**Kick-off: quadcopter training drone**

Pilot schools want a quadcopter on which beginners can practise flying through hoops in a hall, and hold position and heading outdoors on calm, dry days. The schools fly the machines daily and repair them at their own benches. We plan 2,000 a year, as a middle-priced product.

Needs and targets:

- At most 720 mm wide and long and 480 mm high. At most 1.6 kg ready to fly, without payload.
- Payload of 200 g, up to 150 mm high, carried as far as 120 mm ahead of the centre, at up to 3 g.
- Full thrust at least 1.7 times the laden weight. Hover without payload for 0.13 h (7.8 minutes).
- Survive a hard landing at 1 m/s with payload, and 30 N from ahead or from the side where the landing gear catches on something.
- Touch a wall at 0.4 m/s without the blades striking anything.
- Use the schools' packs: three-cell lithium polymer, 11.1 V, 2,200 mAh, 35C, 106 x 34 x 24 mm, 188 g, XT60 plug.
- Work with their 2.4 GHz transmitters and 433 MHz ground stations.
- A propeller must not fit the wrong motor, or go on upside down.
- Parts broken in a crash are changed with hand tools and without soldering.
- The pilot can tell front from rear at a glance, stop the motors from the transmitter, and cut all power by hand.

We have a moulding shop, machining, press and sheet-metal work, circuit board assembly, composites and a paint line. Regular suppliers cover castings, forgings, rubber, springs, textiles, printed prototypes, magnets and standard hardware.

# The design

**What the rotors must lift**

I plan for 1.4 kg empty and 1.6 kg laden, a weight of 15.7 N. Thrust of 8.2 N a rotor gives 32.8 N, or 2.1 times that. The payload spoils the balance: with its cradle and strap it comes to 215 g, which at 120 mm moves the centre of gravity 16 mm forward, so each front rotor carries 4.4 N in level hover. They reach their limit first, and the usable ratio falls to 1.9.

Propeller size follows from the width limit. Motors on a 450 mm diagonal stand 318 mm apart, so 254 mm propellers pass with 64 mm between their tips. Propellers of 305 mm would hover on less power, but with the same tip gap and guards the aircraft would be about 741 mm wide.

**Keeping walls away from the blades**

Full rings with the reach I want would be 321 mm across, and would collide at 318 mm spacing. Smaller ones would fit, but their inner halves would be dead weight. A flat wall can only arrive from outside, so each guard is an outward arc on three spokes. Its fence reaches 160.5 mm from the rotor axis, 33.5 mm beyond the blade tips.

The fence's top lies about 10 mm below the blade tips. Raising the fence to blade height would add 12.5 mm to a 2.6 mm wall some 320 mm long: 14 g a guard, 57 g in all. Hover power grows with mass to the power 1.5, so hover would drop to about 7.4 minutes. So the wall keeps its height, and the whole rim must rise 12.5 mm instead, since the low one doesn't stop an object level with the blades. Spokes that turn up outside the blade tips can carry it, and are hardly longer. T-section spokes in PA6-GF30 resist being bent up into the propeller. I estimate that the gap closes at 17 N upward on the low rim, or in a bump at 0.5 m/s. A wall pushes on the raised rim farther above the spokes' roots, and the two side spokes have only 13 mm beyond the blade tips to climb in, so both figures must be worked out again.

**Arms that break one at a time**

A one-piece frame would have fewer joints, but one broken arm would scrap it. I use four equal truss arms, moulded in PA6-GF30, between two plates. Red arms mark the front, white the rear.

Full thrust acts 163.5 mm outside an arm's posts. With the plates 36.4 mm apart, face to face, the couple is 8.2 x 163.5 / 36.4 = 37 N in each plate, which suits small screws. Six M2.5 screws in brass inserts hold each arm. Its foot reaches 15 mm below the bottom plate, so the bare frame stands on the bench.

**Four equal drives**

A propeller needs about 0.137 N m at 7,400 rpm. At 920 rpm/V the motor gives 0.0104 N m per ampere, so full throttle takes about 13 A. The motor is rated at 0.10 N m and peaks at 0.15, so full throttle is for short bursts; hover needs about 0.06. No gearing or brake is needed.

Two bearings, 17 mm apart between centres, carry the shaft in a turned aluminium base. Thrust goes through a clip and washer into the lower bearing, then through the base and four M3 screws into the arm. A wave washer preloads both bearings.

Each direction of rotation has its own key: 8.35 mm round and 7.25 mm across flats, or 9.35 and 6.35 mm. Neither enters the other's socket, and neither passes the 6.2 mm bore on the hub's far side. With a 5.5 mm key and an 8 mm hub, the nut would still catch one to three turns over a propeller that merely stands on the key. The key is therefore 9.5 mm tall and the hub 12 mm. A wrong propeller then holds the nut at least 19.7 mm above the seat, even without its washer, and the stud ends at 19.3 mm. On the right propeller the nut has five full turns. A cone centres the propeller, and the nut's thread tightens against the spin.

**Standing over a tall payload**

Longer feet on the arms would be the simplest gear. A landing that peaks at 160 N would then put 40 N on each arm's end, five times the thrust. Separate gear takes that load into the bottom plate instead.

Four moulded ABS legs, bolted to two ABS crowns, carry two skids 272 mm apart and two upper rails. The payload hangs ahead of the front legs. Bare rails would give it no seat, so a cradle, a 1.5 mm laminate plate, is tied up against both, with 176 mm to the floor under its ties. A 16 x 500 mm strap, not in the model yet, must come in the box; it runs through two slots in the cradle and round the payload. In a hard landing the payload pulls with 20 N, or 5 N on each of the four 80 N ties. Skids and rails are the same 8 x 5 mm PA6-GF30 tube.

At 1 m/s the laden aircraft brings 0.8 J. Stopping it at a peak of 160 N takes about 2 x 0.8 / 160 = 10 mm. On their foam cushions the skids can sink only 3 mm before the legs' lower eyes touch the floor; bending of the legs must supply the rest. With 40 N on its cushion, a skid end sees 40 N x 59 mm / 42.6 mm³ = 55 MPa. The payload at 3 g, all on one rail, gives only 6 N x 56 mm / 42.6 mm³ = 8 MPa.

**Current, heat and a quiet compass**

The battery lies in a folded aluminium tray on the rails, under the centre, and comes out sideways. The four motors draw about 53 A together; XT60, power module and fuse are rated at 60 A and the pack at 77 A. The bottom plate is itself a heavy-copper circuit board, which saves a wiring harness.

Speed controllers between the plates would lie outside the rotor wash, which starts 98 mm from the centre. I tie them under the arms, 108 to 154 mm out, with their transistors and heat plate facing down. Bullet plugs separate each motor from its controller.

The battery's leads run in pairs 7 to 14 mm apart. At 53 A the wider pair makes some 93 µT at 40 mm, twice the earth's field, but 4 µT at 200 mm. The compass and satellite receiver therefore go on a carbon mast. A dowel, a flat on the rod and two pegs fix their heading.

The flight controller rides on four hollow silicone balls at an estimated 45 Hz, below the rotors' 80 to 123 Hz. Plain foam tape alone would leave that frequency to chance. Receiver and data radio are bought, and sit on a bracket at the rails' rear.

**Making 2,000 a year**

Arms, guards, propellers, legs and housings are moulded, which the volume supports, and get draft and even walls. Round motor parts are turned. The top plate, mount plates, radio bracket and cradle are routed from phenolic laminate, so they need no tools of their own. The tray is laser-cut and folded. Stators, bearings, magnets, radios and plugs are bought.

**Building and mending**

Each arm is built aside with guard, motor and speed controller, then screwed to the bottom plate, where its supply leads are soldered. The complete gear follows from below, then the top plate, damped mount, flight controller and mast. Battery and propellers go on last. The cradle is tied on only for a payload, so hover without one doesn't bear its 8 g.

To change an arm, four screws free the mount and expose the arm's inner screws. The ties are cut, bullets and signal lead unplugged, and six screws removed; the speed controller stays on its soldered leads. A guard comes off with the four motor screws, and so does a motor, once the tie round its bullets is cut and they are unplugged. A leg is slower: the supply socket's ties are cut, the radios unplugged and the gear taken off with four screws, and then the tubes must be driven out of their press fits. The mast is glued, so it is changed whole: its lead is unplugged, and the short end of a 3 mm key, put in from the side between the plates, reaches its one screw.

**Check against the brief**

- Size: met, 639 x 639 x 423 mm against 720 x 720 x 480 mm.
- Mass: about 1.4 kg by estimate; to be weighed.
- Payload: room met, 176 mm for a height of 150 mm; strength at 3 g to be tested, with 8 MPa worked out in the rail. The cradle is to be tested at 6 N, and at 20 N for the hard landing.
- Thrust: 1.9 times laden weight with the payload fully forward; to be tested on a thrust stand.
- Hover: 24.4 Wh x 0.8 / 150 W = 0.13 h; to be tested. With payload, cradle and strap it falls to about 6.3 minutes.
- Landing at 1 m/s, and 30 N on a caught skid: to be tested. The worst catch is sideways at a skid's end, which puts about 30 x 227 / 120 = 57 N on one leg and brings the ABS crown near its limit. Its stress at the rail holes must be worked out before the test, and its 3 mm web thickened if that leaves no margin. Whether the legs can bend the 7 mm or so that the landing needs must be worked out too, and their shape changed if they can't.
- Wall at 0.4 m/s: missed where a ledge juts out at blade height, since it passes over the low rim. The raised rim and its spokes must be worked out first, then tested, also with moist nylon, which is softer. Objects at blade height remain a hazard with the low rim, and even a higher one leaves gaps of about 210 mm between guards, so people must keep away from turning rotors.
- Pack: met; its 34 mm width lies in a 42 mm tray, its top is 4.5 mm below the rails, and the XT60 plugs match. Radio links: the bands match; pairing and range to be tested.
- Position and heading outdoors: to be tested.
- Propeller fit: met. A wrong or reversed propeller can't seat, and where it stands on the key, the nut can't reach the stud.
- Repair without soldering: met for propellers, guards, motors, arms, legs and mast, though legs are slow; missed for speed controllers, the power module and the bottom plate, whose supply leads are soldered. Keyed plugs must replace these joints, rated above the motors' peak, which is 0.15 / 0.0104 = 14.4 A at each controller and 58 A at the module; room must be found for them between the plates, and their mass saved elsewhere.
- Front and rear: met by colour.
- Stopping: the transmitter ends the motor signals, and pulling the XT60 cuts all power; met.
- Daily flying: life not shown; bearings, arms and silicone balls need an endurance run.
- Price: not costed; parts and moulds must be priced at 2,000 a year before release.

Two risks stay. The loss of one rotor brings the aircraft down, so people must stay behind a net in the hall, and well clear outdoors. The arms have no fuses of their own, so a stalled rotor relies on its speed controller's firmware. Before release I lock a rotor at half and at full throttle, and the firmware must switch it off both times. Full throttle leaves 11.1 - 7,400 / 920 = 3.06 V to drive 13 A, so the windings have about 0.235 ohm. A fuse that carries 13 A wouldn't part at half throttle, where locked windings take 5.55 / 0.235 = 24 A but the supply gives only 12 A.

The model below doesn't have the raised rim, the supply plugs and the payload's strap yet. The rim and the locked-rotor test hold up its release, since people could be hurt; so do the plugs, which your repair target needs.

design.py (build123d, millimetres) builds the pieces and their assembly, and ends with product, the parts list, where each made piece names the folder of its shop programs. Its other words: bodies: what moves as one, the first standing still; joins: how the copies of a body hold; joints: a tree, each at 0 in the pose drawn; flexible: thin and springy; cables: drawn only; order: each copy with the way it comes from, and how far; show: about six seconds of the product at work; yearly: how many are made in a year; spec: the ratings, loads, sizes and flows of such a product; drives: what moves each axis; tools: tool points with their payload; balances: it walks, flies, swims or balances. Part 1 of 3:

FILE: design.py
"""450 mm training quadcopter: truss arms, propeller guards, tall skid gear. The nose (red arms) is +y."""

import functools
import math

from build123d import *


# Layout
MOTOR_R = 225  # from the middle to each rotor axis
ARM_ANGLES = (45, 225, 135, 315)  # rotors 1 to 4; the first two turn anticlockwise
BLADE_ANGLES = (0, 20, 10, 165)
ARM_Z = 238  # top of the arms and of the top plate
DECK_Z = 200  # top of the bottom plate
PLATE_T = 1.6
DRAFT = 1

# Arm: x from the middle of the aircraft, z = 0 at its top
ROOT_X, ROOT_HALF, ROOT_DEPTH = 25, 13.5, 6
SHOULDER_X, SHOULDER_HALF = 72, 18
WAIST_X, WAIST_HALF = 170, 12
SEAT_R, SEAT_FLOOR, SEAT_HOLE = 20, 3, 8
STEP_X = 68  # the top plate lies in a step up to here
ARM_PARTING, ARM_EDGE = -2.5, 0.8
BEAM_DEPTH, BEAM_SLOPE = 7.5, 2  # depth at the rotor axis; the underside falls toward the root
GUSSET_R = 24
POST_X, POST_Y, POST_SIDE, POST_BORE = 61.5, 13.5, 9, 2.9
NOSE_X, NOSE_Y = 31, 9.5
OVAL_X, OVAL_L, OVAL_W = 46, 21, 15
LATTICE_X, BAY, BAYS, LEAD_BAY = 80, 13.5, 8, 25
RIB, RAIL, STAR_CORE = 1.8, 2.6, 2.8
FOOT_DEPTH, FOOT_T, FOOT_TIP_T = 55, 4.4, 3
FOOT_X, FOOT_ROOT_X, FOOT_TIP_X = 205.5, 242, 219
FOOT_WINDOWS = ([(210.5, -8.5), (235, -8.5), (226.5, -27), (210.5, -27)], [(210.5, -31.5), (224.5, -31.5), (215.5, -50.5), (210.5, -50.5)])
INSERT_D, INSERT_L, INSERT_LEAD = 3.5, 4, 0.3  # the insert's core and its seat; the knurl, 3.9 across, melts into the wall and isn't drawn
FOOT_VENT = (9, 4)  # a slot that lets air pass on both sides of the foot
ROOT_HOLES = [(x, side * y) for x, y in ((NOSE_X, NOSE_Y), (POST_X, POST_Y)) for side in (1, -1)]
POST_HOLES = ROOT_HOLES[2:]
M25_CLEAR, M3_CLEAR, M4_CLEAR = 2.7, 3.4, 4.5

# Guard: about the rotor axis, z = 0 on the arm
GUARD_R, GUARD_ANGLE, GUARD_CORNER, GUARD_RISE = 157, 65, 16, 17
GUARD_HUB_R, GUARD_HUB_T, GUARD_COLLAR, GUARD_SKIRT = 22.5, 2.5, 6, -6  # collar and skirt make a deep ring round the motor and the arm's end
COLLAR_R, COLLAR_T, COLLAR_ANGLE, SKIRT_ANGLE = 14.5, 2, 120, 95
SPOKE_W, SPOKE_T, SPOKE_BEND = 6.5, 2.6, 40
SPOKE_LINE = [(GUARD_HUB_R - 1, GUARD_HUB_T), (28, GUARD_HUB_T), (130, GUARD_RISE)]
SPOKE_ANGLES = (0, GUARD_ANGLE, -GUARD_ANGLE)
# With its rib a spoke is 10 deep at the root and 6 at the rim: it stays out of the blades up to 17 N upward on the rim, or a bump at 0.5 m/s
SPOKE_RIB, SPOKE_RIB_LINE = 2.4, [(GUARD_HUB_R - 1, GUARD_SKIRT), (28, GUARD_SKIRT + 0.3, 30), (130, GUARD_RISE - 4.5, 30)]
FENCE_H, FENCE_T = 7, 2.6

# Motor, size 2212: z = 0 on the mounting face
MOTOR_D, BASE_T = 27.5, 4.5
MOTOR_HOLES = [(s * span / 2 * math.cos(math.radians(a)), s * span / 2 * math.sin(math.radians(a))) for span, a in ((16, 45), (19, 135)) for s in (1, -1)]  # 16 x 19 motor seat
VENT_R, VENT_D, VENT_ANGLES, LEAD_SLOT, LEAD_SLOT_R = 10, 5, (-90, 0, 90), 8, 3
VENTS = [(VENT_R * math.cos(math.radians(a)), VENT_R * math.sin(math.radians(a))) for a in VENT_ANGLES]  # they go on through guard and arm
TUBE_D, TUBE_TOP, TUBE_BORE, STATOR_SEAT_D = 9.95, 21.5, 7, 11.5
BEARING_BORE, BEARING_D, BEARING_SEAT_D, BEARING_W, INNER_RING_D = 3.17, 8, 7.99, 4, 4.5
BALL_CIRCLE_D, BALL_D, BALL_PLAY = 5.6, 1.4, 0.02
SHAFT_PLAY = 0.01  # the shaft slides into both bearings by hand, and the upper inner ring can follow the wave washer
SHAFT_D, SHAFT_END, SHAFT_TOP, SHAFT_LEAD = BEARING_BORE - SHAFT_PLAY, -1.6, 30, 0.8
WASHER_T, CLIP_T, CLIP_GROOVE, GROOVE_W = 0.5, 0.6, 2.3, 0.65  # groove for DIN 6799 2.3
BEARING_Z = (WASHER_T, TUBE_TOP - BEARING_W)
STATOR_D, STATOR_BORE, STATOR_Z, STATOR_H, TEETH, TOOTH_W = 22, 10, 7.5, 12, 12, 1.6
COIL_END = 1.8
RING_BORE, RING_Z, RING_TOP = 25.5, 5, 24
POLES, MAGNET_Z, MAGNET_H, MAGNET_ARC, AIR_GAP, GLUE = 14, 7, 13, 20, 0.25, 0.03
CAP_Z, CAP_RIM, CAP_CONE, PROP_SEAT, PROP_SEAT_D = 22, 24.6, 25.8, 26.5, 14
CAP_VENTS, CAP_VENT_R, CAP_VENT_D = 6, 9.2, 4.2
SKIRT_BORE, SKIRT_Z, NOTCH_PLAY = 22.8, 18.5, 0.2  # a notch in the cap's skirt spaces and stops each magnet; the play is in degrees a side
SHAFT_HOLE, SHAFT_DRILL, SHAFT_REAMED = 3.145, 3, SHAFT_TOP - 0.5  # a 1/8 inch reamer, 0.03 under; the shaft is pressed, with retaining compound, onto the hole's flat floor
SPIGOT_D = RING_BORE - GLUE  # the flux ring is bonded on
PILOT_CONE_D, PILOT_CONE_H, PILOT_CONE_ANGLE, PILOT_CONE_GRIP = 11.3, 1.5, 20, 0.04  # the nut draws the propeller down on a cone, which centres it
DRIVE_KEYS, DRIVE_PLAY, DRIVE_TOP = {1: (8.5, 7.4), -1: (9.5, 6.5)}, 0.15, 36  # each hand's socket, round and across its flats: neither goes on the other's cap
STUD_D, STUD_PITCH, STUD_RELIEF_D, STUD_RELIEF, STUD_TOP = 6, 1, 4.6, 2, 45.8  # a wrong or reversed propeller stands on the key and holds the nut above the stud
NUT_FLATS, NUT_HEX, NUT_D, NUT_H, NUT_THREAD, NUT_DRILLED = 10, 5, 9.6, 15, 9, 11
NUT_NOSE_R, NUT_SHOULDER = 4.5, 0.7
PROP_WASHER, SHAFT_WASHER = (6.4, 12, 1.6), (3.2, 5.5, WASHER_T)  # bore, outside, thickness
WAVE_WASHER = (3.3, 6.2, CAP_Z - TUBE_TOP)  # one wave, 0.7 high when free, its crest on the inner ring and its ends on the cap: it preloads both bearings; drawn flat

# Propeller 10 x 4.5 inch: z = 0 on its seat
PROP_PITCH, HUB_D, HUB_H, BLADE_Z, BLADE_EDGE, BLADE_LEAD = 114, 16, 12, 3.4, 0.8, 0.3
HUB_BORE, HUB_SOCKET = 6.2, 9.8  # the socket is blind, so the propeller doesn't go on upside down
FULLNESS = [(0, 0), (0.04, 0.42), (0.14, 0.83), (0.3, 1), (0.5, 0.88), (0.75, 0.52), (1, 0)]  # of back and face, from the leading edge
# radius, width in plan, rise of the back, fall of the face, which is hollow: 5 % of camber
BLADE = [(5.5, 9, 1.6, 1.6), (13, 12, 1.6, 1.3), (22, 16.5, 1.8, 0.6), (32, 21.5, 2.2, -0.2), (43, 25.5, 2.3, -0.5), (55, 27.5, 2.3, -0.7), (67, 27.5, 2.2, -0.8),
         (79, 26, 2, -0.8), (91, 23.5, 1.8, -0.8), (102, 20.5, 1.6, -0.7), (112, 17, 1.3, -0.6), (119, 13.5, 1, -0.4), (124, 9.5, 0.8, -0.3), (127, 5, 0.4, -0.1)]

# Landing gear: x and z as on the aircraft
TUBE_OD, TUBE_ID, TUBE_L, TUBE_LEAD = 8, 5, 330, (2, 0.8)  # the lead-in's length and depth: it opens the grommets and rides up on the legs' ribs
SKID_X, CUSHION_D, CUSHION_BORE, CUSHION_L, CUSHION_END = 136, 20, 7.6, 58, 155
SKID_Z = CUSHION_D / 2
CUSHION_GROOVES, CUSHION_GROOVE_W, CUSHION_GROOVE_D = 4, 3, 16
RAIL_X, RAIL_Z = 27, 183  # inside the gear screws, so that a straight key reaches them
LEG_Y, LEG_T, LEG_WEB, LEG_RIM = 60, 8, 4, 2.6
LEG_BORE, LEG_LEAD, LEG_GRIP, LEG_RIBS, LEG_RIB_D, LEG_RIB_L, LEG_RAMP = 8.1, 0.5, 7.9, 8, 2.4, 5, 1  # ramped crush ribs in each bore grip the tube
LEG_EYE_D, LEG_EYE_L, LEG_HEAD_D = 14, 14, 15
LEG_TOP, LEG_KNEE = (54, 194.5), (107, 147)
LEG_BACK, LEG_SHIN, LEG_HEEL = (84, 174), (136.5, 76), (139.7, 12)
LEG_TOE, LEG_CALF, LEG_HOLLOW, LEG_THIGH, LEG_CHIN = (132.3, 12), (128, 80), (96, 139), (73, 160.5), (44, 174)
LEG_SLOT = [(61, 186.5), (82, 170.5), (101.5, 147.8), (97, 143.3), (78, 162), (61, 172)]
LEG_POCKET = [(31.5, 178.5), (44.5, 176.5), (58.5, 170.8), (58.5, 190.3), (51, 191.3), (31.5, 188)]
LEG_BOLT = (50, 182.5)
CROWN_T, CROWN_HALF, CROWN_FLANGE, CROWN_BOSS_D, CROWN_BOSS = 3, 42, 18, 9, 5
CROWN_FILLET, CROWN_ROUND = CROWN_T / 2, CROWN_T  # inside and outside of the corner between web and flange
CROWN_Z = DECK_Z - PLATE_T
CROWN_WEB = [(57, 173, 4), (57, 191, 4)]  # at full depth from leg to leg, since the skids' moment crosses it
GEAR_X, GEAR_Y = (POST_X - POST_Y) / math.sqrt(2), (POST_X + POST_Y) / math.sqrt(2)  # the crowns share four arm screws, 68 apart
END_CAP_D, END_CAP_DEPTH, END_CAP_FLOOR = 12, 9, 2.5
CRADLE_Y, CRADLE_W, CRADLE_L, CRADLE_T, CRADLE_R = 120, 76, 44, 1.5, 4
CRADLE_TIE_Y, CRADLE_TIE_HALF, CRADLE_SLOT_X, CRADLE_SLOT = 16, 6, 15, (3, 18)  # the two long slots take the payload's strap

# Plates
DECK_HALF, DECK_CORNER, TAB_HALF, TAB_END = 60, 98, 31, 94
DECK_SLOTS = [(0, 0, 3, 36), (10, 0, 3, 26), (-10, 0, 3, 26), (49, 0, 11, 34), (-49, 0, 11, 34), (0, 50, 26, 10), (0, -50, 26, 10),
              *[(x, y, 2.5, 22) for x in (25, -25) for y in (79, -79)]]  # x, y, width, length
DECK_WINDOW_R, DECK_WINDOW = 57, 9
ESC_PAD_R, ESC_PAD_Y, ESC_WIRE_HOLE = 43, 5, 1.8
BATTERY_PAD_X, BATTERY_PAD_Y, BATTERY_WIRE_HOLE = 7, -36, 2.6
TOP_WAIST = 49
TOP_SLOTS = [(0, 39, 12, 5), (0, -39, 12, 5), (40, 0, 5, 22)]

# Battery and its tray
BATTERY_L, BATTERY_W, BATTERY_H, BATTERY_R = 106, 34, 24, 2.5
TRAY_Z, TRAY_T, TRAY_BEND_R, TRAY_HALF, TRAY_INSIDE, TRAY_EAR, TRAY_NOTCH_Z = 148, 1, 1, 47, 42, 10.5, 160
TRAY_FLOOR_Z = TRAY_Z + TRAY_T
MAT_SIZE, MAT_R = (2 * TRAY_HALF - 2, BATTERY_W, 1.5), 3
BATTERY_Z = TRAY_FLOOR_Z + MAT_SIZE[2]
GROMMET_GROOVE, GROMMET_BORE, GROMMET_D, GROMMET_LIP, GROMMET_HOLE = 10, 7, 14, 2, 10.2  # stretched over the rail, which it grips
STRAP_W, STRAP_T = 16, 1.5
XT60_L, XT60_W, XT60_T, XT60_NOSE, XT60_GRIP = 24, 15.6, 8, 8, 0.015  # XT60H, each half with its sheath
XT60_X, XT60_Z = 1 - TRAY_HALF, 163  # the halves meet at the tray's end, so the plug stands free on all sides
XT60_GROOVES, XT60_GROOVE = (11.5, 19.5), 0.6  # of the socket's grip, from its face: a tie lies in each and takes the pull
TIE_W, TIE_T = 2.5, 1
TIE_SLOT = (TIE_W + 0.5, TIE_T + 1)

# Power module, radios and their bracket
MODULE_L, MODULE_W, MODULE_H, MODULE_R, MODULE_Y, MODULE_TIE_X = 48, 18, 17, 3, -79, 18
BRACKET_Y, BRACKET_T, BRACKET_EAR, BRACKET_BAR = -141.5, 3, 11, (170, 185)
BRACKET_SEAT_D, BRACKET_SEAT_T = 15, 1.5  # thinned for its grommets
BRACKET_LOBE_X, BRACKET_LEFT_Z, BRACKET_RIGHT_Z, STALK_X, STALK_W, STALK_Z = 23, 164, 157, 39, 12, 86
RADIO_SIZE, RADIO_R, RADIO_X, RADIO_Z, RADIO_TIE_Z = (15, 8, 45), 2, 43.5, 108, 127
RECEIVER_SIZE, RECEIVER_R, RECEIVER_X, RECEIVER_Z, RECEIVER_TIE_Z = (20, 11, 36), 1, 36.5, 83, 97

# Speed controller and bullet plugs under each arm. The board's back lies on the arm, at z = 0, and its parts hang in the rotor's wash
ESC_X, ESC_L, ESC_W, ESC_T = 131, 46, 24, 1.6
ESC_PHASE_X, ESC_PHASE_Y, ESC_SUPPLY_X, ESC_SUPPLY_Y, ESC_SIGNAL_X, ESC_SIGNAL_Y = 20, 7.5, -19.5, 8.5, -21, 4.7
FET_SIZE, HIGH_FET, LOW_FET = (3.3, 3.3, 1.1), (9.6, 1.2), (14.3, 0.6)  # PowerPAK 1212-8; y from its phase's middle
HIGH_FETS, LOW_FETS = ([(x, y + k * ESC_PHASE_Y) for k in (-1, 0, 1)] for x, y in (HIGH_FET, LOW_FET))
HEAT_L, HEAT_W, HEAT_R, HEAT_T, HEAT_PAD_T, HEAT_X = 21, 22, 2, 1, 1, 6.5  # pad and plate lie on the transistors
HEAT_PAD_Z = ESC_T + FET_SIZE[2]
ESC_DEPTH = HEAT_PAD_Z + HEAT_PAD_T + HEAT_T
CAN_D, CAN_L, CAN_X, CAN_PITCH, CAN_WIRE, CAN_PAD_X = 8, 11.5, -24, 3.5, 0.6, -20.7  # the bulk capacitor lies between the supply leads, beyond the board's end
SLEEVE_ENDS, SLEEVE_RISE_X, SLEEVE_SHOULDER, SLEEVE_T = (-36, 25), -17, 3, 0.4
ESC_TIES_X, ROOT_TIE_X, SUPPLY_LEAD_D = (116, 146), 88, 2.8
SLACK_LOOP = [(186, -13, -21), (184, -11, -34), (158, -5, -34)]  # the spare length of one phase lead hangs under the rear right arm
BULLET_X, BULLET_D, BULLET_L, BULLET_SPREAD, BULLET_TIE_X = 176, 5.5, 22, 5.2, 180

# Damped mount and flight controller
MOUNT_T, TAPE_T, TAPE_SIZE, TAPE_R = 1.5, 1, (26, 40), 3
STANDOFF_L, STANDOFF_STUD, STANDOFF_DEPTH, M3_FLATS, M3_NUT = 6, 6, 4.5, 5.5, 2.4
STANDOFFS = [(sx * 13, sy * 42) for sx in (1, -1) for sy in (1, -1)]  # outside the upper plate, where a key reaches their screws
# Hollow balls of silicone, 25 Shore A, 0.7 N/mm each: the controller rides at 45 Hz up and down and 35 Hz sideways, and the rotors turn at 80 Hz and more
DAMPER_X, DAMPER_Y, DAMPER_GAP, DAMPER_D, DAMPER_WALL = 29, 24, 5.5, 14, 0.5
DAMPER_NECK, DAMPER_BORE, DAMPER_FOOT, DAMPER_HEAD_D, DAMPER_HEAD = 10, 8.8, 11, 12, 1.6
DAMPERS = [(sx * DAMPER_X, sy * DAMPER_Y) for sx in (1, -1) for sy in (1, -1)]
MOUNT_LOBE, MOUNT_WAIST, MOUNT_FLARE, MOUNT_WINDOW = 8, 24, 5, (18, 8)
LOWER_MOUNT_END, UPPER_MOUNT_END = (18, 47), (16, 34)
CASE_PEGS, PEG_D, PEG_HOLE, PEG_L = [(17, 10), (-17, 10)], 2.4, 2.5, 2.4  # they set the controller's heading
LOWER_MOUNT_Z = ARM_Z + STANDOFF_L
UPPER_MOUNT_Z = LOWER_MOUNT_Z + MOUNT_T + DAMPER_GAP
CASE_Z = UPPER_MOUNT_Z + MOUNT_T + TAPE_T
CASE_W, CASE_L, CASE_R, CASE_WALL, CASE_H, LID_H, TONGUE, TONGUE_PLAY = 44, 70, 5, 1.5, 7, 5.2, 1, 0.2
BOARD_T, FC_W, FC_L = 1.2, 38, 64
CASE_SCREWS = [(sx * 15, sy * 28) for sx in (1, -1) for sy in (1, -1)]
BOSS_D, PILOT_D, PILOT_DEPTH, WELL_D, WELL_FLOOR, TAPPING_CLEAR = 4.8, 1.8, 5, 4.6, 0.9, 2.4
MOTOR_PORTS = [(11, 20), (-11, -13), (-11, 20), (11, -13)]
RECEIVER_PORT, RADIO_PORT, POWER_PORT, PUCK_PORT = (-11, -20.5), (11, -20.5), (0, -27.5), (0, 27.5)
SMALL_PORTS, LARGE_PORTS = [*MOTOR_PORTS, RECEIVER_PORT, RADIO_PORT], [POWER_PORT, PUCK_PORT]
PORT_PITCH, PORT_W, PORT_H, PLUG_W, PLUG_TOP, PLUG_FLOOR = 1.25, 4.2, 4, 2.8, 7.3, 1  # JST GH
USB_Y, USB_W, USB_H, LAMP, BAROMETER, FOAM_SIZE, FOAM_R = 3, 9, 3.3, (14, -5.5), (0, 19), (7, 7, 3), 1
LAMP_HOLE, BOOT_HOLE, BOOT_BUTTON = 3, 4, (-8.5, 13.6)  # held down with a pen through the lid, it starts the processor's own USB loader
USB_TAB, USB_TAB_W, USB_POCKET = 1.5, 10, 3  # the board reaches into the wall, so that a plug goes fully home

# Mast and puck
MAST_X, MAST_FOOT_D, MAST_FOOT_H, MAST_NECK_D, MAST_NECK_Z = -38, 14, 30, 12, 22
MAST_SOCKET, MAST_THREAD, MAST_DRILLED, MAST_SCREW_Z = 15, 8, 11, 26
# The compass's heading is set by a dowel under the foot, by the rod's flat, which both set screws bear on while its glue sets, and by two pegs under the puck
DOWEL_D, DOWEL_L, DOWEL_HOLE, DOWEL_DEPTH, DOWEL_Y = 2, 8, 1.98, 6.5, 4.8
ROD_D, ROD_FLAT, ROD_HOLE, ROD_L = 4, 1.5, 4.1, 149  # the flat, from the axis
PUCK_PEG_R, PUCK_PEG_ANGLES, PUCK_TAPE_D = 11, (90, 240), 18
MAST_SEAT_D, MAST_SEAT_T, MAST_HUB_D, MAST_SEAT_H, MAST_HUB_DEPTH, MAST_HUB_SCREW_Z = 28, 1.5, 12, 11, 9, 4.5
ROD_Z = ARM_Z + MAST_FOOT_H - MAST_SOCKET
MAST_SEAT_Z = ROD_Z + ROD_L - MAST_HUB_DEPTH
PUCK_Z = MAST_SEAT_Z + MAST_SEAT_H + TAPE_T
PUCK_R, PUCK_FLAT_R, PUCK_WALL, DISH_H, DOME_H, PUCK_BOARD_D = 26, 15, 1.5, 8, 10, 44
PUCK_SCREW_R, PUCK_SCREW_ANGLES, PUCK_TURN = 18.5, (60, 180, 300), -45
PUCK_SCREWS = [(PUCK_SCREW_R * math.cos(math.radians(a)), PUCK_SCREW_R * math.sin(math.radians(a))) for a in PUCK_SCREW_ANGLES]
PATCH, PATCH_T, PATCH_FEED, PATCH_PIN, PATCH_PIN_HOLE, PUCK_LEAD_D = 25, 4, (2, 0), 0.8, 1, 3  # dish and dome close on the lead's jacket
PUCK_WIRES, PUCK_WIRE_HOLE = [(16, 2 * k - 5) for k in range(6)], 0.8

BASE = (Align.CENTER, Align.CENTER, Align.MIN)
HANG = (Align.CENTER, Align.CENTER, Align.MAX)


def outline(corners, radius=0, plane=Plane.XY):
    """A closed sketch through corners (x, y) or (x, y, radius)."""
    with BuildSketch(plane) as sketch:
        Polygon(*[c[:2] for c in corners], align=None)
        for c in corners:
            if r := c[2] if len(c) > 2 else radius:
                fillet(sketch.vertices().sort_by_distance((c[0], c[1], 0))[0], r)
    face = sketch.sketch.face()
    return face if face.normal_at().dot(plane.z_dir) > 0 else -face


def both_sides(corners):
    """The corners of the +x half, and their mirror images in reverse."""
    return [*corners, *[(-c[0], *c[1:]) for c in reversed(corners)]]


def section(corners):
    """Half section (r, z) of a round piece."""
    return outline(corners, plane=Plane.XZ)


def drafted(face, depth, angle):
    """A solid that rises by depth (falls, if negative) from a level face, and narrows by angle on the way."""
    rim = face.outer_wire()
    far = rim.offset_2d(-abs(depth) * tan(angle), kind=Kind.INTERSECTION)
    far = Wire([Edge.make_three_point_arc(e @ 0, e @ 0.5, e @ 1) if e.geom_type == GeomType.OFFSET else e for e in far.edges()])
    return Solid.make_loft([rim, far.moved(Pos(0, 0, depth))], ruled=True)


def pad(length, width, thickness, radius):
    """A flat piece with round corners."""
    with BuildPart() as piece:
        with BuildSketch():
            RectangleRounded(length, width, radius)
        extrude(amount=thickness)
    return piece.part


def level(z):
    return Plane.XY.offset(z)


def tan(degrees):
    return math.tan(math.radians(degrees))


def polar(r, degrees):
    return r * math.cos(math.radians(degrees)), r * math.sin(math.radians(degrees))


def turned(point, degrees):
    """A point of an arm, in the aircraft's plan."""
    return tuple(Vector(*point).rotate(Axis.Z, degrees))[:2]


# ---------------------------------------------------------------- Arms

INNER_FLANK_R = ((WAIST_X - SHOULDER_X) ** 2 + (SHOULDER_HALF - WAIST_HALF) ** 2) / (2 * (SHOULDER_HALF - WAIST_HALF))
OUTER_FLANK_R = ((MOTOR_R - WAIST_X) ** 2 + WAIST_HALF**2 - SEAT_R**2) / (2 * (SEAT_R - WAIST_HALF))


def arm_half(x):
    """Half the beam's width: two hollow arcs that meet at the waist."""
    r = INNER_FLANK_R if x < WAIST_X else OUTER_FLANK_R
    return WAIST_HALF + r - math.sqrt(r * r - (x - WAIST_X) ** 2)


def arm_underside(x):
    return -BEAM_DEPTH - (MOTOR_R - x) * tan(BEAM_SLOPE)


def arm_plan(plane):
    blend = MOTOR_R - (MOTOR_R - WAIST_X) * SEAT_R / (SEAT_R + OUTER_FLANK_R)
    post = POST_X - POST_SIDE / 2 - 3
    with BuildSketch(plane) as plan:
        with BuildLine():
            for s in (1, -1):
                Polyline((ROOT_X, s * ROOT_HALF), (post, s * SHOULDER_HALF), (SHOULDER_X, s * SHOULDER_HALF))
                for a, b in ((SHOULDER_X, WAIST_X), (WAIST_X, blend)):
                    ThreePointArc(*[(x, s * arm_half(x)) for x in (a, (a + b) / 2, b)])
            Line((ROOT_X, ROOT_HALF), (ROOT_X, -ROOT_HALF))
            ThreePointArc((blend, arm_half(blend)), (MOTOR_R + SEAT_R, 0), (blend, -arm_half(blend)))
        make_face()
        fillet(plan.vertices().group_by(Axis.X)[0], 5)
        fillet(plan.vertices().filter_by_position(Axis.X, post - 1, post + 1), 20)
        fillet(plan.vertices().filter_by_position(Axis.X, SHOULDER_X - 1, SHOULDER_X + 1), 20)
    return plan.sketch


def inset(triangle, by):
    """The triangle with each side moved inward."""
    a, b, c = (Vector(p) for p in triangle)
    sides = [(b - c).length, (c - a).length, (a - b).length]
    centre = (a * sides[0] + b * sides[1] + c * sides[2]) / sum(sides)
    radius = (b - a).cross(c - a).length / sum(sides)
    return [tuple(centre + (p - centre) * (1 - by / radius))[:2] for p in (a, b, c)]


def lattice():
    """Triangles between the ribs' centre lines: a star at every second station, and one wide opening for the motor leads."""
    stations = [LATTICE_X + k * BAY for k in range(BAYS + 1)]
    edge = lambda x, s: (x, s * (arm_half(x) - RAIL + RIB / 2))
    cells = []
    for k, (a, b) in enumerate(zip(stations, stations[1:])):
        star, other = (b, a) if k % 2 else (a, b)
        for s in (1, -1):
            cells += [[(star, 0), (other, 0), edge(other, s)], [(star, 0), edge(star, s), edge(other, s)]]
    last, end = stations[-1], stations[-1] + LEAD_BAY
    return cells + [[(last, 0), edge(last, s), edge(end, s)] for s in (1, -1)] + [[(last, 0), edge(end, 1), edge(end, -1)]]


def foot_windows():
    """What the side core takes out of the foot."""
    with BuildPart() as core:
        for window in FOOT_WINDOWS:
            extrude(outline(window, 2, Plane.XZ.offset(-FOOT_T)), amount=2 * FOOT_T, taper=2 * DRAFT)
    return core.part


@functools.cache
def make_arm():
    post_z, inner, outer, flare = DECK_Z - ARM_Z, POST_X - POST_SIDE / 2, POST_X + POST_SIDE / 2, tan(DRAFT)
    far, pocket = MOTOR_R + SEAT_R + 1, SHOULDER_HALF - RAIL
    side = [(ROOT_X - 1, 1), (ROOT_X - 1, -ROOT_DEPTH), (inner - 1, -ROOT_DEPTH, 2), (inner, post_z), (outer, post_z),
            (outer + 3, arm_underside(outer + 3), GUSSET_R), (far, arm_underside(far)), (far, 1)]
    with BuildPart() as arm:
        extrude(arm_plan(level(ARM_PARTING)), amount=-ARM_PARTING)
        chamfer(arm.faces().sort_by(Axis.Z)[-1].edges(), ARM_EDGE)
        extrude(arm_plan(level(ARM_PARTING)), amount=ARM_PARTING - post_z + 1, dir=(0, 0, -1), taper=DRAFT)
        extrude(outline(side, plane=Plane.XZ), amount=SEAT_R + 1, both=True, mode=Mode.INTERSECT)
        with Locations((STEP_X, 0, -PLATE_T)):  # step for the top plate
            Box(STEP_X, 3 * SEAT_R, 2 * PLATE_T, align=(Align.MAX, Align.CENTER, Align.MIN), mode=Mode.SUBTRACT)
        # way for the leads between the posts, and the cored panel behind them
        gap = POST_Y - POST_SIDE / 2 - post_z * flare / 2
        extrude(outline([(inner - 4, -gap), (outer + 4, -gap), (outer + 4, gap), (inner - 4, gap)], 0, level(post_z - 1)), amount=1 - post_z - ROOT_DEPTH, taper=DRAFT, mode=Mode.SUBTRACT)
        panel = [(outer + 0.5, -pocket), (LATTICE_X - 0.5, -pocket), (LATTICE_X - 0.5, pocket), (outer + 0.5, pocket)]
        extrude(outline(panel, 2, level(post_z - 1)), amount=1 - post_z - PLATE_T - SEAT_FLOOR, taper=DRAFT, mode=Mode.SUBTRACT)
        # lattice, and the oval hole for the signal lead
        deepest = arm_underside(LATTICE_X) - 4
        with Locations([(LATTICE_X + k * BAY, 0, ARM_PARTING) for k in range(2, BAYS + 1, 2)]):  # the stars are cored from below
            Cone(STAR_CORE / 2 + 0.15, STAR_CORE / 2 - 0.1, ARM_PARTING - deepest, align=HANG, mode=Mode.SUBTRACT)
        with BuildSketch(level(ARM_PARTING)) as openings:
            add([outline(inset(cell, RIB / 2)) for cell in lattice()])
            with Locations((MOTOR_R, 0)):
                Circle(SEAT_R, mode=Mode.SUBTRACT)
            fillet(openings.vertices(), 0.6)
            with Locations((OVAL_X, 0)):
                SlotOverall(OVAL_L, OVAL_W)
        extrude(openings.sketch, amount=1 - ARM_PARTING, mode=Mode.SUBTRACT)
        add([drafted(face, deepest - ARM_PARTING, -DRAFT) for face in openings.sketch.faces()], mode=Mode.SUBTRACT)
        # motor seat: cored from below, with the foot across it
        with Locations((MOTOR_R, 0, -SEAT_FLOOR)):
            Cone(SEAT_R - RAIL + 0.3, SEAT_R - RAIL, BEAM_DEPTH, align=HANG, mode=Mode.SUBTRACT)
        add(arm_foot())
        add(foot_windows(), mode=Mode.SUBTRACT)
        with BuildSketch():
            with Locations((MOTOR_R, 0)):
                Circle(SEAT_HOLE / 2)
                with Locations(MOTOR_HOLES):
                    Circle(M3_CLEAR / 2)
                with Locations(VENTS[0::2]):
                    Circle(VENT_D / 2)
                with Locations(VENTS[1]):
                    SlotOverall(*FOOT_VENT, rotation=90)
                for k in range(4):
                    SlotArc(Edge.make_circle(SEAT_R - RAIL - 3, start_angle=25 + 90 * k, end_angle=65 + 90 * k), 3)
        extrude(amount=-SEAT_FLOOR, mode=Mode.SUBTRACT)
        with Locations(ROOT_HOLES):  # seats of the inserts
            Cylinder(INSERT_D / 2, ROOT_DEPTH + 0.6, align=HANG, mode=Mode.SUBTRACT)
        with Locations([(x, y, post_z) for x, y in POST_HOLES]):  # and at the posts' feet; the posts are cored from both ends
            Cylinder(INSERT_D / 2, INSERT_L + 1, align=BASE, mode=Mode.SUBTRACT)
        with Locations([Pos(x, y, -PLATE_T) for x, y in ROOT_HOLES] + [Location((x, y, post_z), (180, 0, 0)) for x, y in POST_HOLES]):
            Cone(INSERT_D / 2, INSERT_D / 2 + INSERT_LEAD, INSERT_LEAD, align=HANG, mode=Mode.SUBTRACT)
        with Locations([(x, y, post_z / 2) for x, y in POST_HOLES]):
            Cone(POST_BORE / 2, INSERT_D / 2 - 0.05, -post_z / 2, align=BASE, mode=Mode.SUBTRACT)
            Cone(INSERT_D / 2 - 0.05, POST_BORE / 2, -post_z / 2, align=HANG, mode=Mode.SUBTRACT)
    return arm.part


def arm_foot():
    with BuildPart() as foot:
        side = [(FOOT_X, -SEAT_FLOOR), (FOOT_X + 0.8, -FOOT_DEPTH, 3), (FOOT_TIP_X, -FOOT_DEPTH, 3), (FOOT_ROOT_X + 1, -BEAM_DEPTH + 1), (FOOT_ROOT_X + 1.2, -SEAT_FLOOR)]
        extrude(outline(side, plane=Plane.XZ), amount=FOOT_T, both=True)
        wedge = both_sides([(FOOT_TIP_T / 2, -FOOT_DEPTH - 1), (FOOT_T / 2, 0)])
        extrude(outline(wedge, plane=Plane.YZ), amount=2 * MOTOR_R, mode=Mode.INTERSECT)
    return foot.part


# ---------------------------------------------------------------- Guards and propellers

def spoke_path(end):
    with BuildLine(Plane.XZ) as path:
        FilletPolyline(*SPOKE_LINE, (end, GUARD_RISE), radius=SPOKE_BEND)
    return path.wire()


def guard_bar(path):
    with BuildPart() as bar:
        with BuildSketch(Plane(path @ 0, x_dir=Vector(0, 0, 1).cross(path % 0), z_dir=path % 0)) as profile:
            RectangleRounded(SPOKE_W, SPOKE_T, 1.1)
        sweep(profile.sketch, path)
    return bar.part


def spoke(end):
    """A T in section: the rib keeps it from bending up into the propeller."""
    top = [(r, z - 0.5) for r, z in (*SPOKE_LINE, (end - 1, GUARD_RISE))]
    root, bend = Vector(SPOKE_LINE[1]), Vector(SPOKE_LINE[2])
    with BuildPart() as rib:
        extrude(outline([*SPOKE_RIB_LINE, (end - 1, GUARD_RISE - FENCE_H / 2 + 0.3), *reversed(top)], plane=Plane.XZ), amount=SPOKE_RIB, both=True)
        across = Plane((root.X, 0, root.Y), x_dir=(0, 1, 0), z_dir=((bend - root).X, 0, (bend - root).Y))
        wedge = both_sides([(SPOKE_RIB / 2 + z * tan(DRAFT), z) for z in (2 * GUARD_SKIRT - 3, 3)])
        extrude(outline(wedge, plane=across), amount=GUARD_R, both=True, mode=Mode.INTERSECT)
        add(guard_bar(spoke_path(end)))
    return rib.part


@functools.cache
def make_guard():
    lag = math.degrees(math.asin(GUARD_CORNER / (GUARD_R - GUARD_CORNER)))
    spoke_end, rim_angle = (GUARD_R - GUARD_CORNER) * math.cos(math.radians(lag)), GUARD_ANGLE - lag
    with BuildLine() as rim:
        TangentArc(polar(spoke_end, -GUARD_ANGLE), polar(GUARD_R, -rim_angle), tangent=polar(1, -GUARD_ANGLE))
        CenterArc((0, 0), GUARD_R, -rim_angle, 2 * rim_angle)
        TangentArc(polar(GUARD_R, rim_angle), polar(spoke_end, GUARD_ANGLE), tangent=polar(1, rim_angle + 90))
    fence_r = GUARD_R + SPOKE_W / 2 - FENCE_T / 2 + 0.3
    half_fence = [(FENCE_T / 2 - 0.2, -FENCE_H / 2, 0.5), (FENCE_T / 2, -1), (FENCE_T / 2, 1), (FENCE_T / 2 - 0.2, FENCE_H / 2, 0.5)]
    wall = lambda r, foot, tip: section([(r, foot), (r + COLLAR_T, foot), (r + COLLAR_T - 0.1, tip, 0.5), (r + 0.1, tip, 0.5)])
    with BuildPart() as guard:
        Cylinder(GUARD_HUB_R, GUARD_HUB_T, align=BASE)
        for r in (COLLAR_R, GUARD_HUB_R - COLLAR_T):  # two collars, open toward the motor leads
            revolve(wall(r, GUARD_HUB_T, GUARD_COLLAR).rotate(Axis.Z, -COLLAR_ANGLE), Axis.Z, 2 * COLLAR_ANGLE)
        revolve(wall(GUARD_HUB_R - COLLAR_T, 0, GUARD_SKIRT - 0.5).rotate(Axis.Z, -SKIRT_ANGLE), Axis.Z, 2 * SKIRT_ANGLE)
        for angle in SPOKE_ANGLES:
            with Locations(Rot(0, 0, angle)):
                add(spoke(spoke_end if angle else GUARD_R + 1))
        with PolarLocations((COLLAR_R + GUARD_HUB_R) / 2, 7, -1.5 * GUARD_ANGLE, 3 * GUARD_ANGLE, endpoint=True):  # webs from collar to collar
            Box(GUARD_HUB_R - COLLAR_R - COLLAR_T, COLLAR_T, GUARD_COLLAR - 0.6, align=BASE)
        with Locations((0, 0, GUARD_RISE)):
            add(guard_bar(rim.wire()))
        fence = section([(fence_r + c[0], GUARD_RISE + c[1], *c[2:]) for c in both_sides(half_fence)])
        revolve(fence.rotate(Axis.Z, 1 - rim_angle), Axis.Z, 2 * rim_angle - 2)
        for s in (1, -1):  # knobs at the corners, for a string from guard to guard
            knob = Vector(polar(GUARD_R - GUARD_CORNER, s * rim_angle)) + Vector(polar(GUARD_CORNER + SPOKE_W / 2 + 1, s * (rim_angle + 50)))
            with Locations((knob.X, knob.Y, GUARD_RISE)):
                Cylinder(2.5, SPOKE_T - 0.6)
        for places, d in ((MOTOR_HOLES, M3_CLEAR), (VENTS, VENT_D), ((0, 0), SEAT_HOLE + 1)):
            with Locations(places):
                Hole(d / 2)
    return guard.part


def blade_slope(r):
    """Rise of the blade across its width: the pitch, run out toward the hub."""
    return min(PROP_PITCH / (2 * math.pi * r), (r - BLADE[0][0]) / 48)


def blade_line(r, width, lift, bulge, hand):
    """Points (y, z) from the leading edge to the trailing edge, lifted off the chord and bulging from it."""
    return [(hand * (BLADE_LEAD - s) * width, BLADE_Z + (BLADE_LEAD - s) * width * blade_slope(r) + lift + bulge * f) for s, f in FULLNESS]


def blade_section(r, width, back, face, hand):
    with BuildSketch(Plane.YZ.offset(r)) as sketch:
        with BuildLine():
            upper, lower = Spline(blade_line(r, width, BLADE_EDGE / 2, back, hand)), Spline(blade_line(r, width, -BLADE_EDGE / 2, -face, hand))
            Line(upper @ 0, lower @ 0)
            Line(upper @ 1, lower @ 1)
        make_face()
    return sketch.sketch


@functools.cache
def propeller(hand):
    """hand 1 lifts when it turns anticlockwise, -1 clockwise."""
    (key_d, key_flats), cone, depth = DRIVE_KEYS[hand], (PILOT_CONE_D - PILOT_CONE_GRIP) / 2, PILOT_CONE_H + 0.3
    with BuildPart() as blade:
        loft([blade_section(*row, hand) for row in BLADE])
    with BuildPart() as prop:
        revolve(section([(0, 0), (HUB_D / 2 - 0.15, 0), (HUB_D / 2, BLADE_Z - 1), (HUB_D / 2, BLADE_Z + 1), (HUB_D / 2 - 0.3, HUB_H, 0.8), (0, HUB_H)]), Axis.Z)
        with PolarLocations(0, 2):
            add(blade.part)
        with BuildSketch():
            Circle(key_d / 2)
            Rectangle(HUB_D, key_flats, mode=Mode.INTERSECT)
        extrude(amount=HUB_SOCKET, mode=Mode.SUBTRACT)
        Cone(cone, cone - depth * tan(PILOT_CONE_ANGLE), depth, align=BASE, mode=Mode.SUBTRACT)
        Hole(HUB_BORE / 2)
    return prop.part


def make_anticlockwise_propeller():
    return propeller(1)


def make_clockwise_propeller():
    return propeller(-1)


# ---------------------------------------------------------------- Motors

def make_motor_base():
    lower, upper, seat = BEARING_Z[0] + BEARING_W, BEARING_Z[1], BEARING_SEAT_D / 2
    with BuildPart() as base:
        revolve(section([(seat + 0.3, 0), (MOTOR_D / 2 - 0.5, 0), (MOTOR_D / 2, 0.5), (MOTOR_D / 2, BASE_T), (STATOR_SEAT_D / 2, BASE_T), (STATOR_SEAT_D / 2, STATOR_Z),
                         (TUBE_D / 2, STATOR_Z), (TUBE_D / 2, TUBE_TOP - 0.3), (TUBE_D / 2 - 0.3, TUBE_TOP), (seat + 0.3, TUBE_TOP), (seat, TUBE_TOP - 0.3), (seat, upper),
                         (TUBE_BORE / 2, upper), (TUBE_BORE / 2, lower), (seat, lower), (seat, 0.3)]), Axis.Z)
        with BuildSketch():
            with Locations(MOTOR_HOLES):
                Circle(1.5)  # M3
            with Locations(VENTS):
                Circle(VENT_D / 2)
            with Locations((-MOTOR_D / 2, 0)):
                RectangleRounded(2 * (MOTOR_D / 2 - VENT_R + VENT_D / 2), LEAD_SLOT, LEAD_SLOT_R)
        extrude(amount=BASE_T, mode=Mode.SUBTRACT)
    return base.part


def make_stator_stack():
    with BuildPart() as stack:
        with BuildSketch(level(STATOR_Z)):
            Circle(STATOR_D / 2)
            Circle(STATOR_D / 2 - 0.8, mode=Mode.SUBTRACT)
            with PolarLocations(STATOR_D / 2, TEETH, 180 / TEETH):
                Rectangle(3, 1.3, mode=Mode.SUBTRACT)  # slot openings
            with PolarLocations(STATOR_D / 2 - 3, TEETH):
                Rectangle(5, TOOTH_W)
            Circle(STATOR_BORE / 2 + 1.3)
            Circle(STATOR_BORE / 2, mode=Mode.SUBTRACT)
        extrude(amount=STATOR_H)
    return stack.part


def make_stator_winding():
    inner, outer, middle = STATOR_BORE / 2 + 1.4, STATOR_D / 2 - 1.2, STATOR_Z + STATOR_H / 2
    with BuildPart() as coil:
        for r, width in ((inner, 3.1), (outer, 4.6)):
            with BuildSketch(Plane.YZ.offset(r)):
                with Locations((0, middle)):
                    RectangleRounded(width, STATOR_H + 2 * COIL_END, 1.4)
        loft()
        with Locations((0, 0, middle)):
            Box(STATOR_D, TOOTH_W, STATOR_H, mode=Mode.SUBTRACT)
    with BuildPart() as winding:
        with PolarLocations(0, TEETH):
            add(coil.part)
        revolve(section([(inner + 0.3, STATOR_Z - COIL_END - 0.3), (inner + 1.3, STATOR_Z - COIL_END - 0.3), (inner + 1.3, STATOR_Z - 1), (inner + 0.3, STATOR_Z - 1)]), Axis.Z)  # wires from coil to coil
    return winding.part


def make_bearing_inner_ring():
    with BuildPart() as ring:
        Cylinder(INNER_RING_D / 2, BEARING_W, align=BASE)
        with Locations((0, 0, BEARING_W / 2)):
            Torus(BALL_CIRCLE_D / 2, BALL_D / 2)
        Hole(BEARING_BORE / 2)
    return ring.part


def make_bearing_outer_ring():
    shield, rim, w = INNER_RING_D / 2 + 0.05, BEARING_D / 2 - 0.7, BEARING_W
    with BuildPart() as ring:
        revolve(section([(shield, 0.3), (rim, 0.3), (rim, 0), (BEARING_D / 2, 0, 0.15), (BEARING_D / 2, w, 0.15), (rim, w), (rim, w - 0.3), (shield, w - 0.3)]), Axis.Z)
        with Locations((0, 0, w / 2)):  # raceway
            Torus(BALL_CIRCLE_D / 2, BALL_D / 2 + BALL_PLAY, mode=Mode.SUBTRACT)
    return ring.part


def make_motor_shaft():
    r = SHAFT_D / 2
    with BuildPart() as shaft:
        revolve(section([(0, SHAFT_END), (r - 0.3, SHAFT_END), (r, SHAFT_END + 0.3), (r, -CLIP_T), (CLIP_GROOVE / 2, -CLIP_T), (CLIP_GROOVE / 2, GROOVE_W - CLIP_T),
                         (r, GROOVE_W - CLIP_T), (r, SHAFT_TOP - SHAFT_LEAD), (r - 0.3, SHAFT_TOP), (0, SHAFT_TOP)]), Axis.Z)
    return shaft.part


def drive_sizes(hand):
    """The cap's key, round and across its flats."""
    return [size - DRIVE_PLAY for size in DRIVE_KEYS[hand]]


def bell_cap(hand):
    (drive_d, drive_flats), spigot, skirt, stud, relief = drive_sizes(hand), SPIGOT_D / 2, SKIRT_BORE / 2, STUD_D / 2, DRIVE_TOP + STUD_RELIEF
    drive, cone, cone_top, magnet_top = drive_d / 2, PILOT_CONE_D / 2, PROP_SEAT + PILOT_CONE_H, MAGNET_Z + MAGNET_H
    notch = section([(skirt - 1, SKIRT_Z), (spigot + 1, SKIRT_Z), (spigot + 1, magnet_top), (skirt - 1, magnet_top)])
    with BuildPart() as cap:
        revolve(section([(SHAFT_HOLE / 2 + 0.2, CAP_Z), (skirt, CAP_Z), (skirt, SKIRT_Z), (spigot - 0.3, SKIRT_Z), (spigot, SKIRT_Z + 0.3), (spigot, RING_TOP),
                         (MOTOR_D / 2, RING_TOP), (MOTOR_D / 2, CAP_RIM), (PROP_SEAT_D / 2, CAP_CONE), (PROP_SEAT_D / 2, PROP_SEAT),
                         (cone, PROP_SEAT), (cone - PILOT_CONE_H * tan(PILOT_CONE_ANGLE), cone_top), (drive, cone_top), (drive, DRIVE_TOP - 0.4), (drive - 0.4, DRIVE_TOP),
                         (STUD_RELIEF_D / 2, DRIVE_TOP), (STUD_RELIEF_D / 2, relief), (stud, relief), (stud, STUD_TOP - 0.7), (stud - 0.7, STUD_TOP), (0, STUD_TOP),
                         (0, SHAFT_TOP), (SHAFT_DRILL / 2, SHAFT_TOP), (SHAFT_DRILL / 2, SHAFT_REAMED), (SHAFT_HOLE / 2, SHAFT_REAMED), (SHAFT_HOLE / 2, CAP_Z + 0.2)]), Axis.Z)
        with BuildSketch(level(cone_top)):  # flats that drive the propeller
            Rectangle(PROP_SEAT_D, PROP_SEAT_D)
            Rectangle(PROP_SEAT_D, drive_flats, mode=Mode.SUBTRACT)
        extrude(amount=DRIVE_TOP - cone_top, mode=Mode.SUBTRACT)
        for k in range(POLES):
            revolve(notch.rotate(Axis.Z, k * 360 / POLES - NOTCH_PLAY), Axis.Z, MAGNET_ARC + 2 * NOTCH_PLAY, mode=Mode.SUBTRACT)
        with PolarLocations(CAP_VENT_R, CAP_VENTS):
            Hole(CAP_VENT_D / 2)
    return cap.part


def make_right_hand_bell_cap():
    return bell_cap(1)


def make_left_hand_bell_cap():
    return bell_cap(-1)


def make_flux_ring():
    with BuildPart() as ring:
        revolve(section([(RING_BORE / 2, RING_Z), (MOTOR_D / 2, RING_Z), (MOTOR_D / 2, RING_TOP), (RING_BORE / 2 + 0.3, RING_TOP), (RING_BORE / 2, RING_TOP - 0.3)]), Axis.Z)
    return ring.part


def make_magnet():
    inner, outer = STATOR_D / 2 + AIR_GAP, RING_BORE / 2 - GLUE
    with BuildPart() as magnet:
        revolve(section([(inner, MAGNET_Z), (outer, MAGNET_Z), (outer, MAGNET_Z + MAGNET_H), (inner, MAGNET_Z + MAGNET_H)]), Axis.Z, MAGNET_ARC)
    return magnet.part


def make_propeller_nut():
    corner, core = NUT_FLATS / math.sqrt(3), (STUD_D - STUD_PITCH) / 2
    with BuildPart() as nut:
        revolve(section([(STUD_D / 2, 0), (NUT_D / 2, 0), (corner + 0.1, NUT_SHOULDER), (corner + 0.1, NUT_HEX - NUT_SHOULDER), (NUT_D / 2, NUT_HEX), (NUT_D / 2, NUT_H, NUT_NOSE_R), (0, NUT_H),
                         (0, NUT_DRILLED + 1.5), (core, NUT_DRILLED), (core, NUT_THREAD), (STUD_D / 2, NUT_THREAD)]), Axis.Z)
        with BuildSketch():
            RegularPolygon(corner, 6)
        extrude(amount=NUT_H, mode=Mode.INTERSECT)
    return nut.part


# ---------------------------------------------------------------- Landing gear

def leg_plan():
    head_top, head_bottom = (RAIL_X - 2, RAIL_Z + LEG_HEAD_D / 2 - 1), (RAIL_X, RAIL_Z - LEG_HEAD_D / 2 + 1)
    with BuildSketch() as plan:
        with BuildLine():
            ThreePointArc(LEG_TOP, LEG_BACK, LEG_KNEE)
            ThreePointArc(LEG_KNEE, LEG_SHIN, LEG_HEEL)
            Line(LEG_HEEL, LEG_TOE)
            ThreePointArc(LEG_TOE, LEG_CALF, LEG_HOLLOW)
            ThreePointArc(LEG_HOLLOW, LEG_THIGH, LEG_CHIN)
            Polyline(LEG_CHIN, head_bottom, head_top, LEG_TOP)
        make_face()
        for corner in (LEG_TOP, LEG_KNEE, LEG_HOLLOW):
            fillet(plan.vertices().sort_by_distance((*corner, 0))[0], 10)
    return plan.sketch


def leg_slot():
    with BuildSketch() as slot:
        with BuildLine():
            ThreePointArc(*LEG_SLOT[:3])
            Line(*LEG_SLOT[2:4])
            ThreePointArc(*LEG_SLOT[3:])
            Line(LEG_SLOT[5], LEG_SLOT[0])
        make_face()
        fillet(slot.vertices(), 2.5)
    return slot.sketch


def leg_groove():
    """Along the shank, a rim's width inside both of its edges."""
    def inside(points, by, start, end):
        edge = Edge.make_three_point_arc(*points)
        return [edge @ t + (edge.arc_center - edge @ t).normalized() * by for t in (start, (start + end) / 2, end)]

    outer, inner = inside((LEG_KNEE, LEG_SHIN, LEG_HEEL), LEG_RIM, 0, 0.98), inside((LEG_HOLLOW, LEG_CALF, LEG_TOE), -LEG_RIM, 0, 0.98)
    with BuildSketch() as groove:
        with BuildLine():
            ThreePointArc(outer)
            ThreePointArc(inner)
            Line(outer[0], inner[0])
            Line(outer[-1], inner[-1])
        make_face()
        fillet(groove.vertices(), 0.8)
    return groove.sketch


def leg_bore(high):
    """Half a tube's bore, from the leg's middle to its mouth, less the ribs."""
    mouth, rib, land = LEG_BORE / 2 + high * tan(0.6), LEG_RIB_D / 2, LEG_RIB_L / 2
    with BuildPart() as bore:
        revolve(section([(0, 0), (LEG_BORE / 2, 0), (mouth, high - LEG_LEAD), (mouth + LEG_LEAD, high), (0, high)]), Axis.Z)
        with PolarLocations(LEG_GRIP / 2 + rib, LEG_RIBS, 180 / LEG_RIBS):
            Cylinder(rib, land, align=BASE, mode=Mode.SUBTRACT)
            with Locations((0, 0, land)):
                Cone(rib, rib - 0.25, LEG_RAMP, align=BASE, mode=Mode.SUBTRACT)
    return bore.part

@functools.cache
def make_leg():
    """Lies flat: its x and y are the aircraft's x and z. Both faces are alike, so one leg serves all four corners."""
    half, recess = LEG_T / 2, (LEG_T - LEG_WEB) / 2
    with BuildPart() as leg:
        add(drafted(leg_plan().face(), half, 2 * DRAFT))
        add(drafted(leg_slot().face(), half, -DRAFT), mode=Mode.SUBTRACT)
        for pocket in (leg_groove(), outline(LEG_POCKET, 2)):
            add(drafted(Pos(0, 0, half) * pocket.face(), -recess, 5 * DRAFT), mode=Mode.SUBTRACT)
        for at, d, high in (((RAIL_X, RAIL_Z), LEG_HEAD_D, half), (LEG_BOLT, 8, half), ((SKID_X, SKID_Z), LEG_EYE_D, LEG_EYE_L / 2)):
            with Locations(at):
                Cone(d / 2, d / 2 - high * tan(2 * DRAFT), high, align=BASE)
        for at, high in (((RAIL_X, RAIL_Z), half), ((SKID_X, SKID_Z), LEG_EYE_L / 2)):
            with Locations(at):
                add(leg_bore(high), mode=Mode.SUBTRACT)
        with Locations(LEG_BOLT):
            Cone(M3_CLEAR / 2, M3_CLEAR / 2 + half * tan(DRAFT), half, align=BASE, mode=Mode.SUBTRACT)
        mirror(about=Plane.XY)
    return leg.part


CROWN_HOLE_Z = GEAR_Y - LEG_Y - LEG_T / 2  # of the two screws, from the web's inner face


def make_crown():
    """Lies on its web like the leg; z = 0 is the face that the legs are bolted to."""
    depth = CROWN_FLANGE - CROWN_T
    with BuildPart() as crown:
        extrude(outline(both_sides([*CROWN_WEB, (CROWN_HALF + 3, CROWN_Z)])), amount=CROWN_T)
        lean = tan(0.7)
        under = lambda z: CROWN_Z - CROWN_T - (z - CROWN_HOLE_Z) * lean
        for z, half in ((0, CROWN_HALF), (-depth, CROWN_HALF - 3)):
            add(outline(both_sides([(half, under(z)), (half, CROWN_Z)]), 0, level(z)))
        loft()
        fillet(crown.edges().filter_by(Axis.X).sort_by_distance((0, under(0), 0))[0], CROWN_FILLET)
        with BuildSketch(Plane.YZ):
            with Locations((CROWN_Z - CROWN_ROUND, CROWN_T - CROWN_ROUND)):
                Rectangle(2 * CROWN_ROUND, 2 * CROWN_ROUND, align=Align.MIN)
                Circle(CROWN_ROUND, mode=Mode.SUBTRACT)
        extrude(amount=CROWN_WEB[-1][0], both=True, mode=Mode.SUBTRACT)
        with GridLocations(2 * GEAR_X, 0, 2, 1):
            with Locations(Location((0, CROWN_Z, CROWN_HOLE_Z), (90, 0, 0))):
                Cylinder(M25_CLEAR / 2, 3 * CROWN_T, mode=Mode.SUBTRACT)
        with Locations([(s * LEG_BOLT[0], LEG_BOLT[1]) for s in (1, -1)]):
            Cone(CROWN_BOSS_D / 2, CROWN_BOSS_D / 2 - CROWN_BOSS * tan(2 * DRAFT), CROWN_BOSS, align=BASE)
        with BuildSketch():
            for (x, y), d in (((RAIL_X, RAIL_Z), TUBE_OD + 0.2), (LEG_BOLT, M3_CLEAR)):
                with Locations((x, y), (-x, y)):
                    Circle(d / 2)
        extrude(amount=CROWN_BOSS, mode=Mode.SUBTRACT)
    return crown.part


def make_tube():
    r, half, (lead, depth) = TUBE_OD / 2, TUBE_L / 2, TUBE_LEAD
    with BuildPart() as tube:
        revolve(section([(TUBE_ID / 2, -half), (r - depth, -half), (r, lead - half), (r, half - lead), (r - depth, half), (TUBE_ID / 2, half)]), Axis.Z)
    return tube.part


CUSHION_GROOVE_Z = [CUSHION_L * (k + 1) / (CUSHION_GROOVES + 1) for k in range(CUSHION_GROOVES)]


def make_cushion():
    with BuildPart() as cushion:
        Cylinder(CUSHION_D / 2, CUSHION_L, align=BASE)
        with Locations([(0, 0, z) for z in CUSHION_GROOVE_Z]):
            Cylinder(CUSHION_D, CUSHION_GROOVE_W, mode=Mode.SUBTRACT)
        Cylinder(CUSHION_GROOVE_D / 2, CUSHION_L, align=BASE)
        Hole(CUSHION_BORE / 2)  # stretched over the skid
    return cushion.part


def make_end_cap():
    bore = TUBE_OD / 2 - 0.15
    with BuildPart() as cap:
        revolve(section([(0, 0), (bore, 0), (bore, 0.5 - END_CAP_DEPTH), (bore + 0.5, -END_CAP_DEPTH), (END_CAP_D / 2, -END_CAP_DEPTH), (END_CAP_D / 2 - 0.3, END_CAP_FLOOR, 2.5), (0, END_CAP_FLOOR)]), Axis.Z)
    return cap.part


# ---------------------------------------------------------------- Plates, tray and bracket

def slots(rows):
    with BuildSketch() as sketch:
        for x, y, w, l in rows:
            with Locations((x, y)):
                RectangleRounded(w, l, min(w / 2 - 0.2, l / 2 - 0.2, 2))
    return sketch.sketch


MODULE_TIE_SLOTS = [(sx * MODULE_TIE_X, MODULE_Y + sy * (MODULE_W + TIE_T) / 2, *TIE_SLOT) for sx in (1, -1) for sy in (1, -1)]
DECK_HOLES = [turned(hole, a) for a in ARM_ANGLES for hole in POST_HOLES]
TOP_HOLES = [turned(hole, a) for a in ARM_ANGLES for hole in ROOT_HOLES]
ESC_PADS = [[turned((ESC_PAD_R, s * ESC_PAD_Y), a) for s in (-1, 1)] for a in ARM_ANGLES]  # plus, minus
BATTERY_PADS = [(BATTERY_PAD_X, BATTERY_PAD_Y), (-BATTERY_PAD_X, BATTERY_PAD_Y)]


def make_bottom_plate():
    """Also the board that shares the battery's current among the four arms."""
    quarter = [(DECK_HALF, DECK_CORNER - DECK_HALF, 12), (TAB_HALF, DECK_CORNER - TAB_HALF, 5), (TAB_HALF, TAB_END, 4)]
    with BuildPart() as plate:
        with BuildSketch():
            add(outline(both_sides([*[(x, -y, r) for x, y, r in reversed(quarter)], *quarter])))
            add(slots(DECK_SLOTS + MODULE_TIE_SLOTS), mode=Mode.SUBTRACT)
            with PolarLocations(DECK_WINDOW_R, 4, 45):
                RectangleRounded(DECK_WINDOW, DECK_WINDOW, 2, mode=Mode.SUBTRACT)
            for places, d in ((DECK_HOLES, M25_CLEAR), (sum(ESC_PADS, []), ESC_WIRE_HOLE), (BATTERY_PADS, BATTERY_WIRE_HOLE)):
                with Locations(places):
                    Circle(d / 2, mode=Mode.SUBTRACT)
        extrude(amount=PLATE_T)
    return plate.part


def make_top_plate():
    tip = lambda a, s: turned((STEP_X - 0.3, s * (SHOULDER_HALF + 1)), a)
    with BuildPart() as plate:
        with BuildSketch() as sketch:
            with BuildLine():
                for a in ARM_ANGLES:
                    Line(tip(a, -1), tip(a, 1))
                    ThreePointArc(tip(a, 1), polar(TOP_WAIST, a + 45), tip(a + 90, -1))
            make_face()
            fillet(sketch.vertices(), 3)
            add(slots(TOP_SLOTS), mode=Mode.SUBTRACT)
            with PolarLocations(OVAL_X, 4, 45):
                SlotOverall(OVAL_L, OVAL_W - 3, mode=Mode.SUBTRACT)
            for places, d in ((TOP_HOLES, M25_CLEAR), (STANDOFFS, M3_CLEAR), ((MAST_X, 0), M4_CLEAR), ((MAST_X, DOWEL_Y), DOWEL_D + 0.1)):
                with Locations(places):
                    Circle(d / 2, mode=Mode.SUBTRACT)
        extrude(amount=PLATE_T)
    return plate.part


def mount_plate(end, waist_half, holes, hole_d):
    x, y, lobe = DAMPER_X + MOUNT_LOBE, DAMPER_Y, MOUNT_LOBE
    quarter = [(MOUNT_WAIST, waist_half, 5), (x, waist_half + MOUNT_FLARE, 6), (x, y + lobe, 7), (MOUNT_WAIST - 2, y + lobe, 4), (*end, 4)]
    with BuildPart() as plate:
        with BuildSketch():
            add(outline(both_sides([*[(a, -b, r) for a, b, r in reversed(quarter)], *quarter])))
            add(slots([(0, s * (end[1] - 10), *MOUNT_WINDOW) for s in (1, -1)]), mode=Mode.SUBTRACT)
            for places, d in ((DAMPERS, DAMPER_NECK), (holes, hole_d)):
                with Locations(places):
                    Circle(d / 2, mode=Mode.SUBTRACT)
        extrude(amount=MOUNT_T)
    return plate.part


def make_lower_mount_plate():
    """Four screws free the whole mount, and with it the arms' inner screws."""
    return mount_plate(LOWER_MOUNT_END, 4, STANDOFFS, M3_CLEAR)
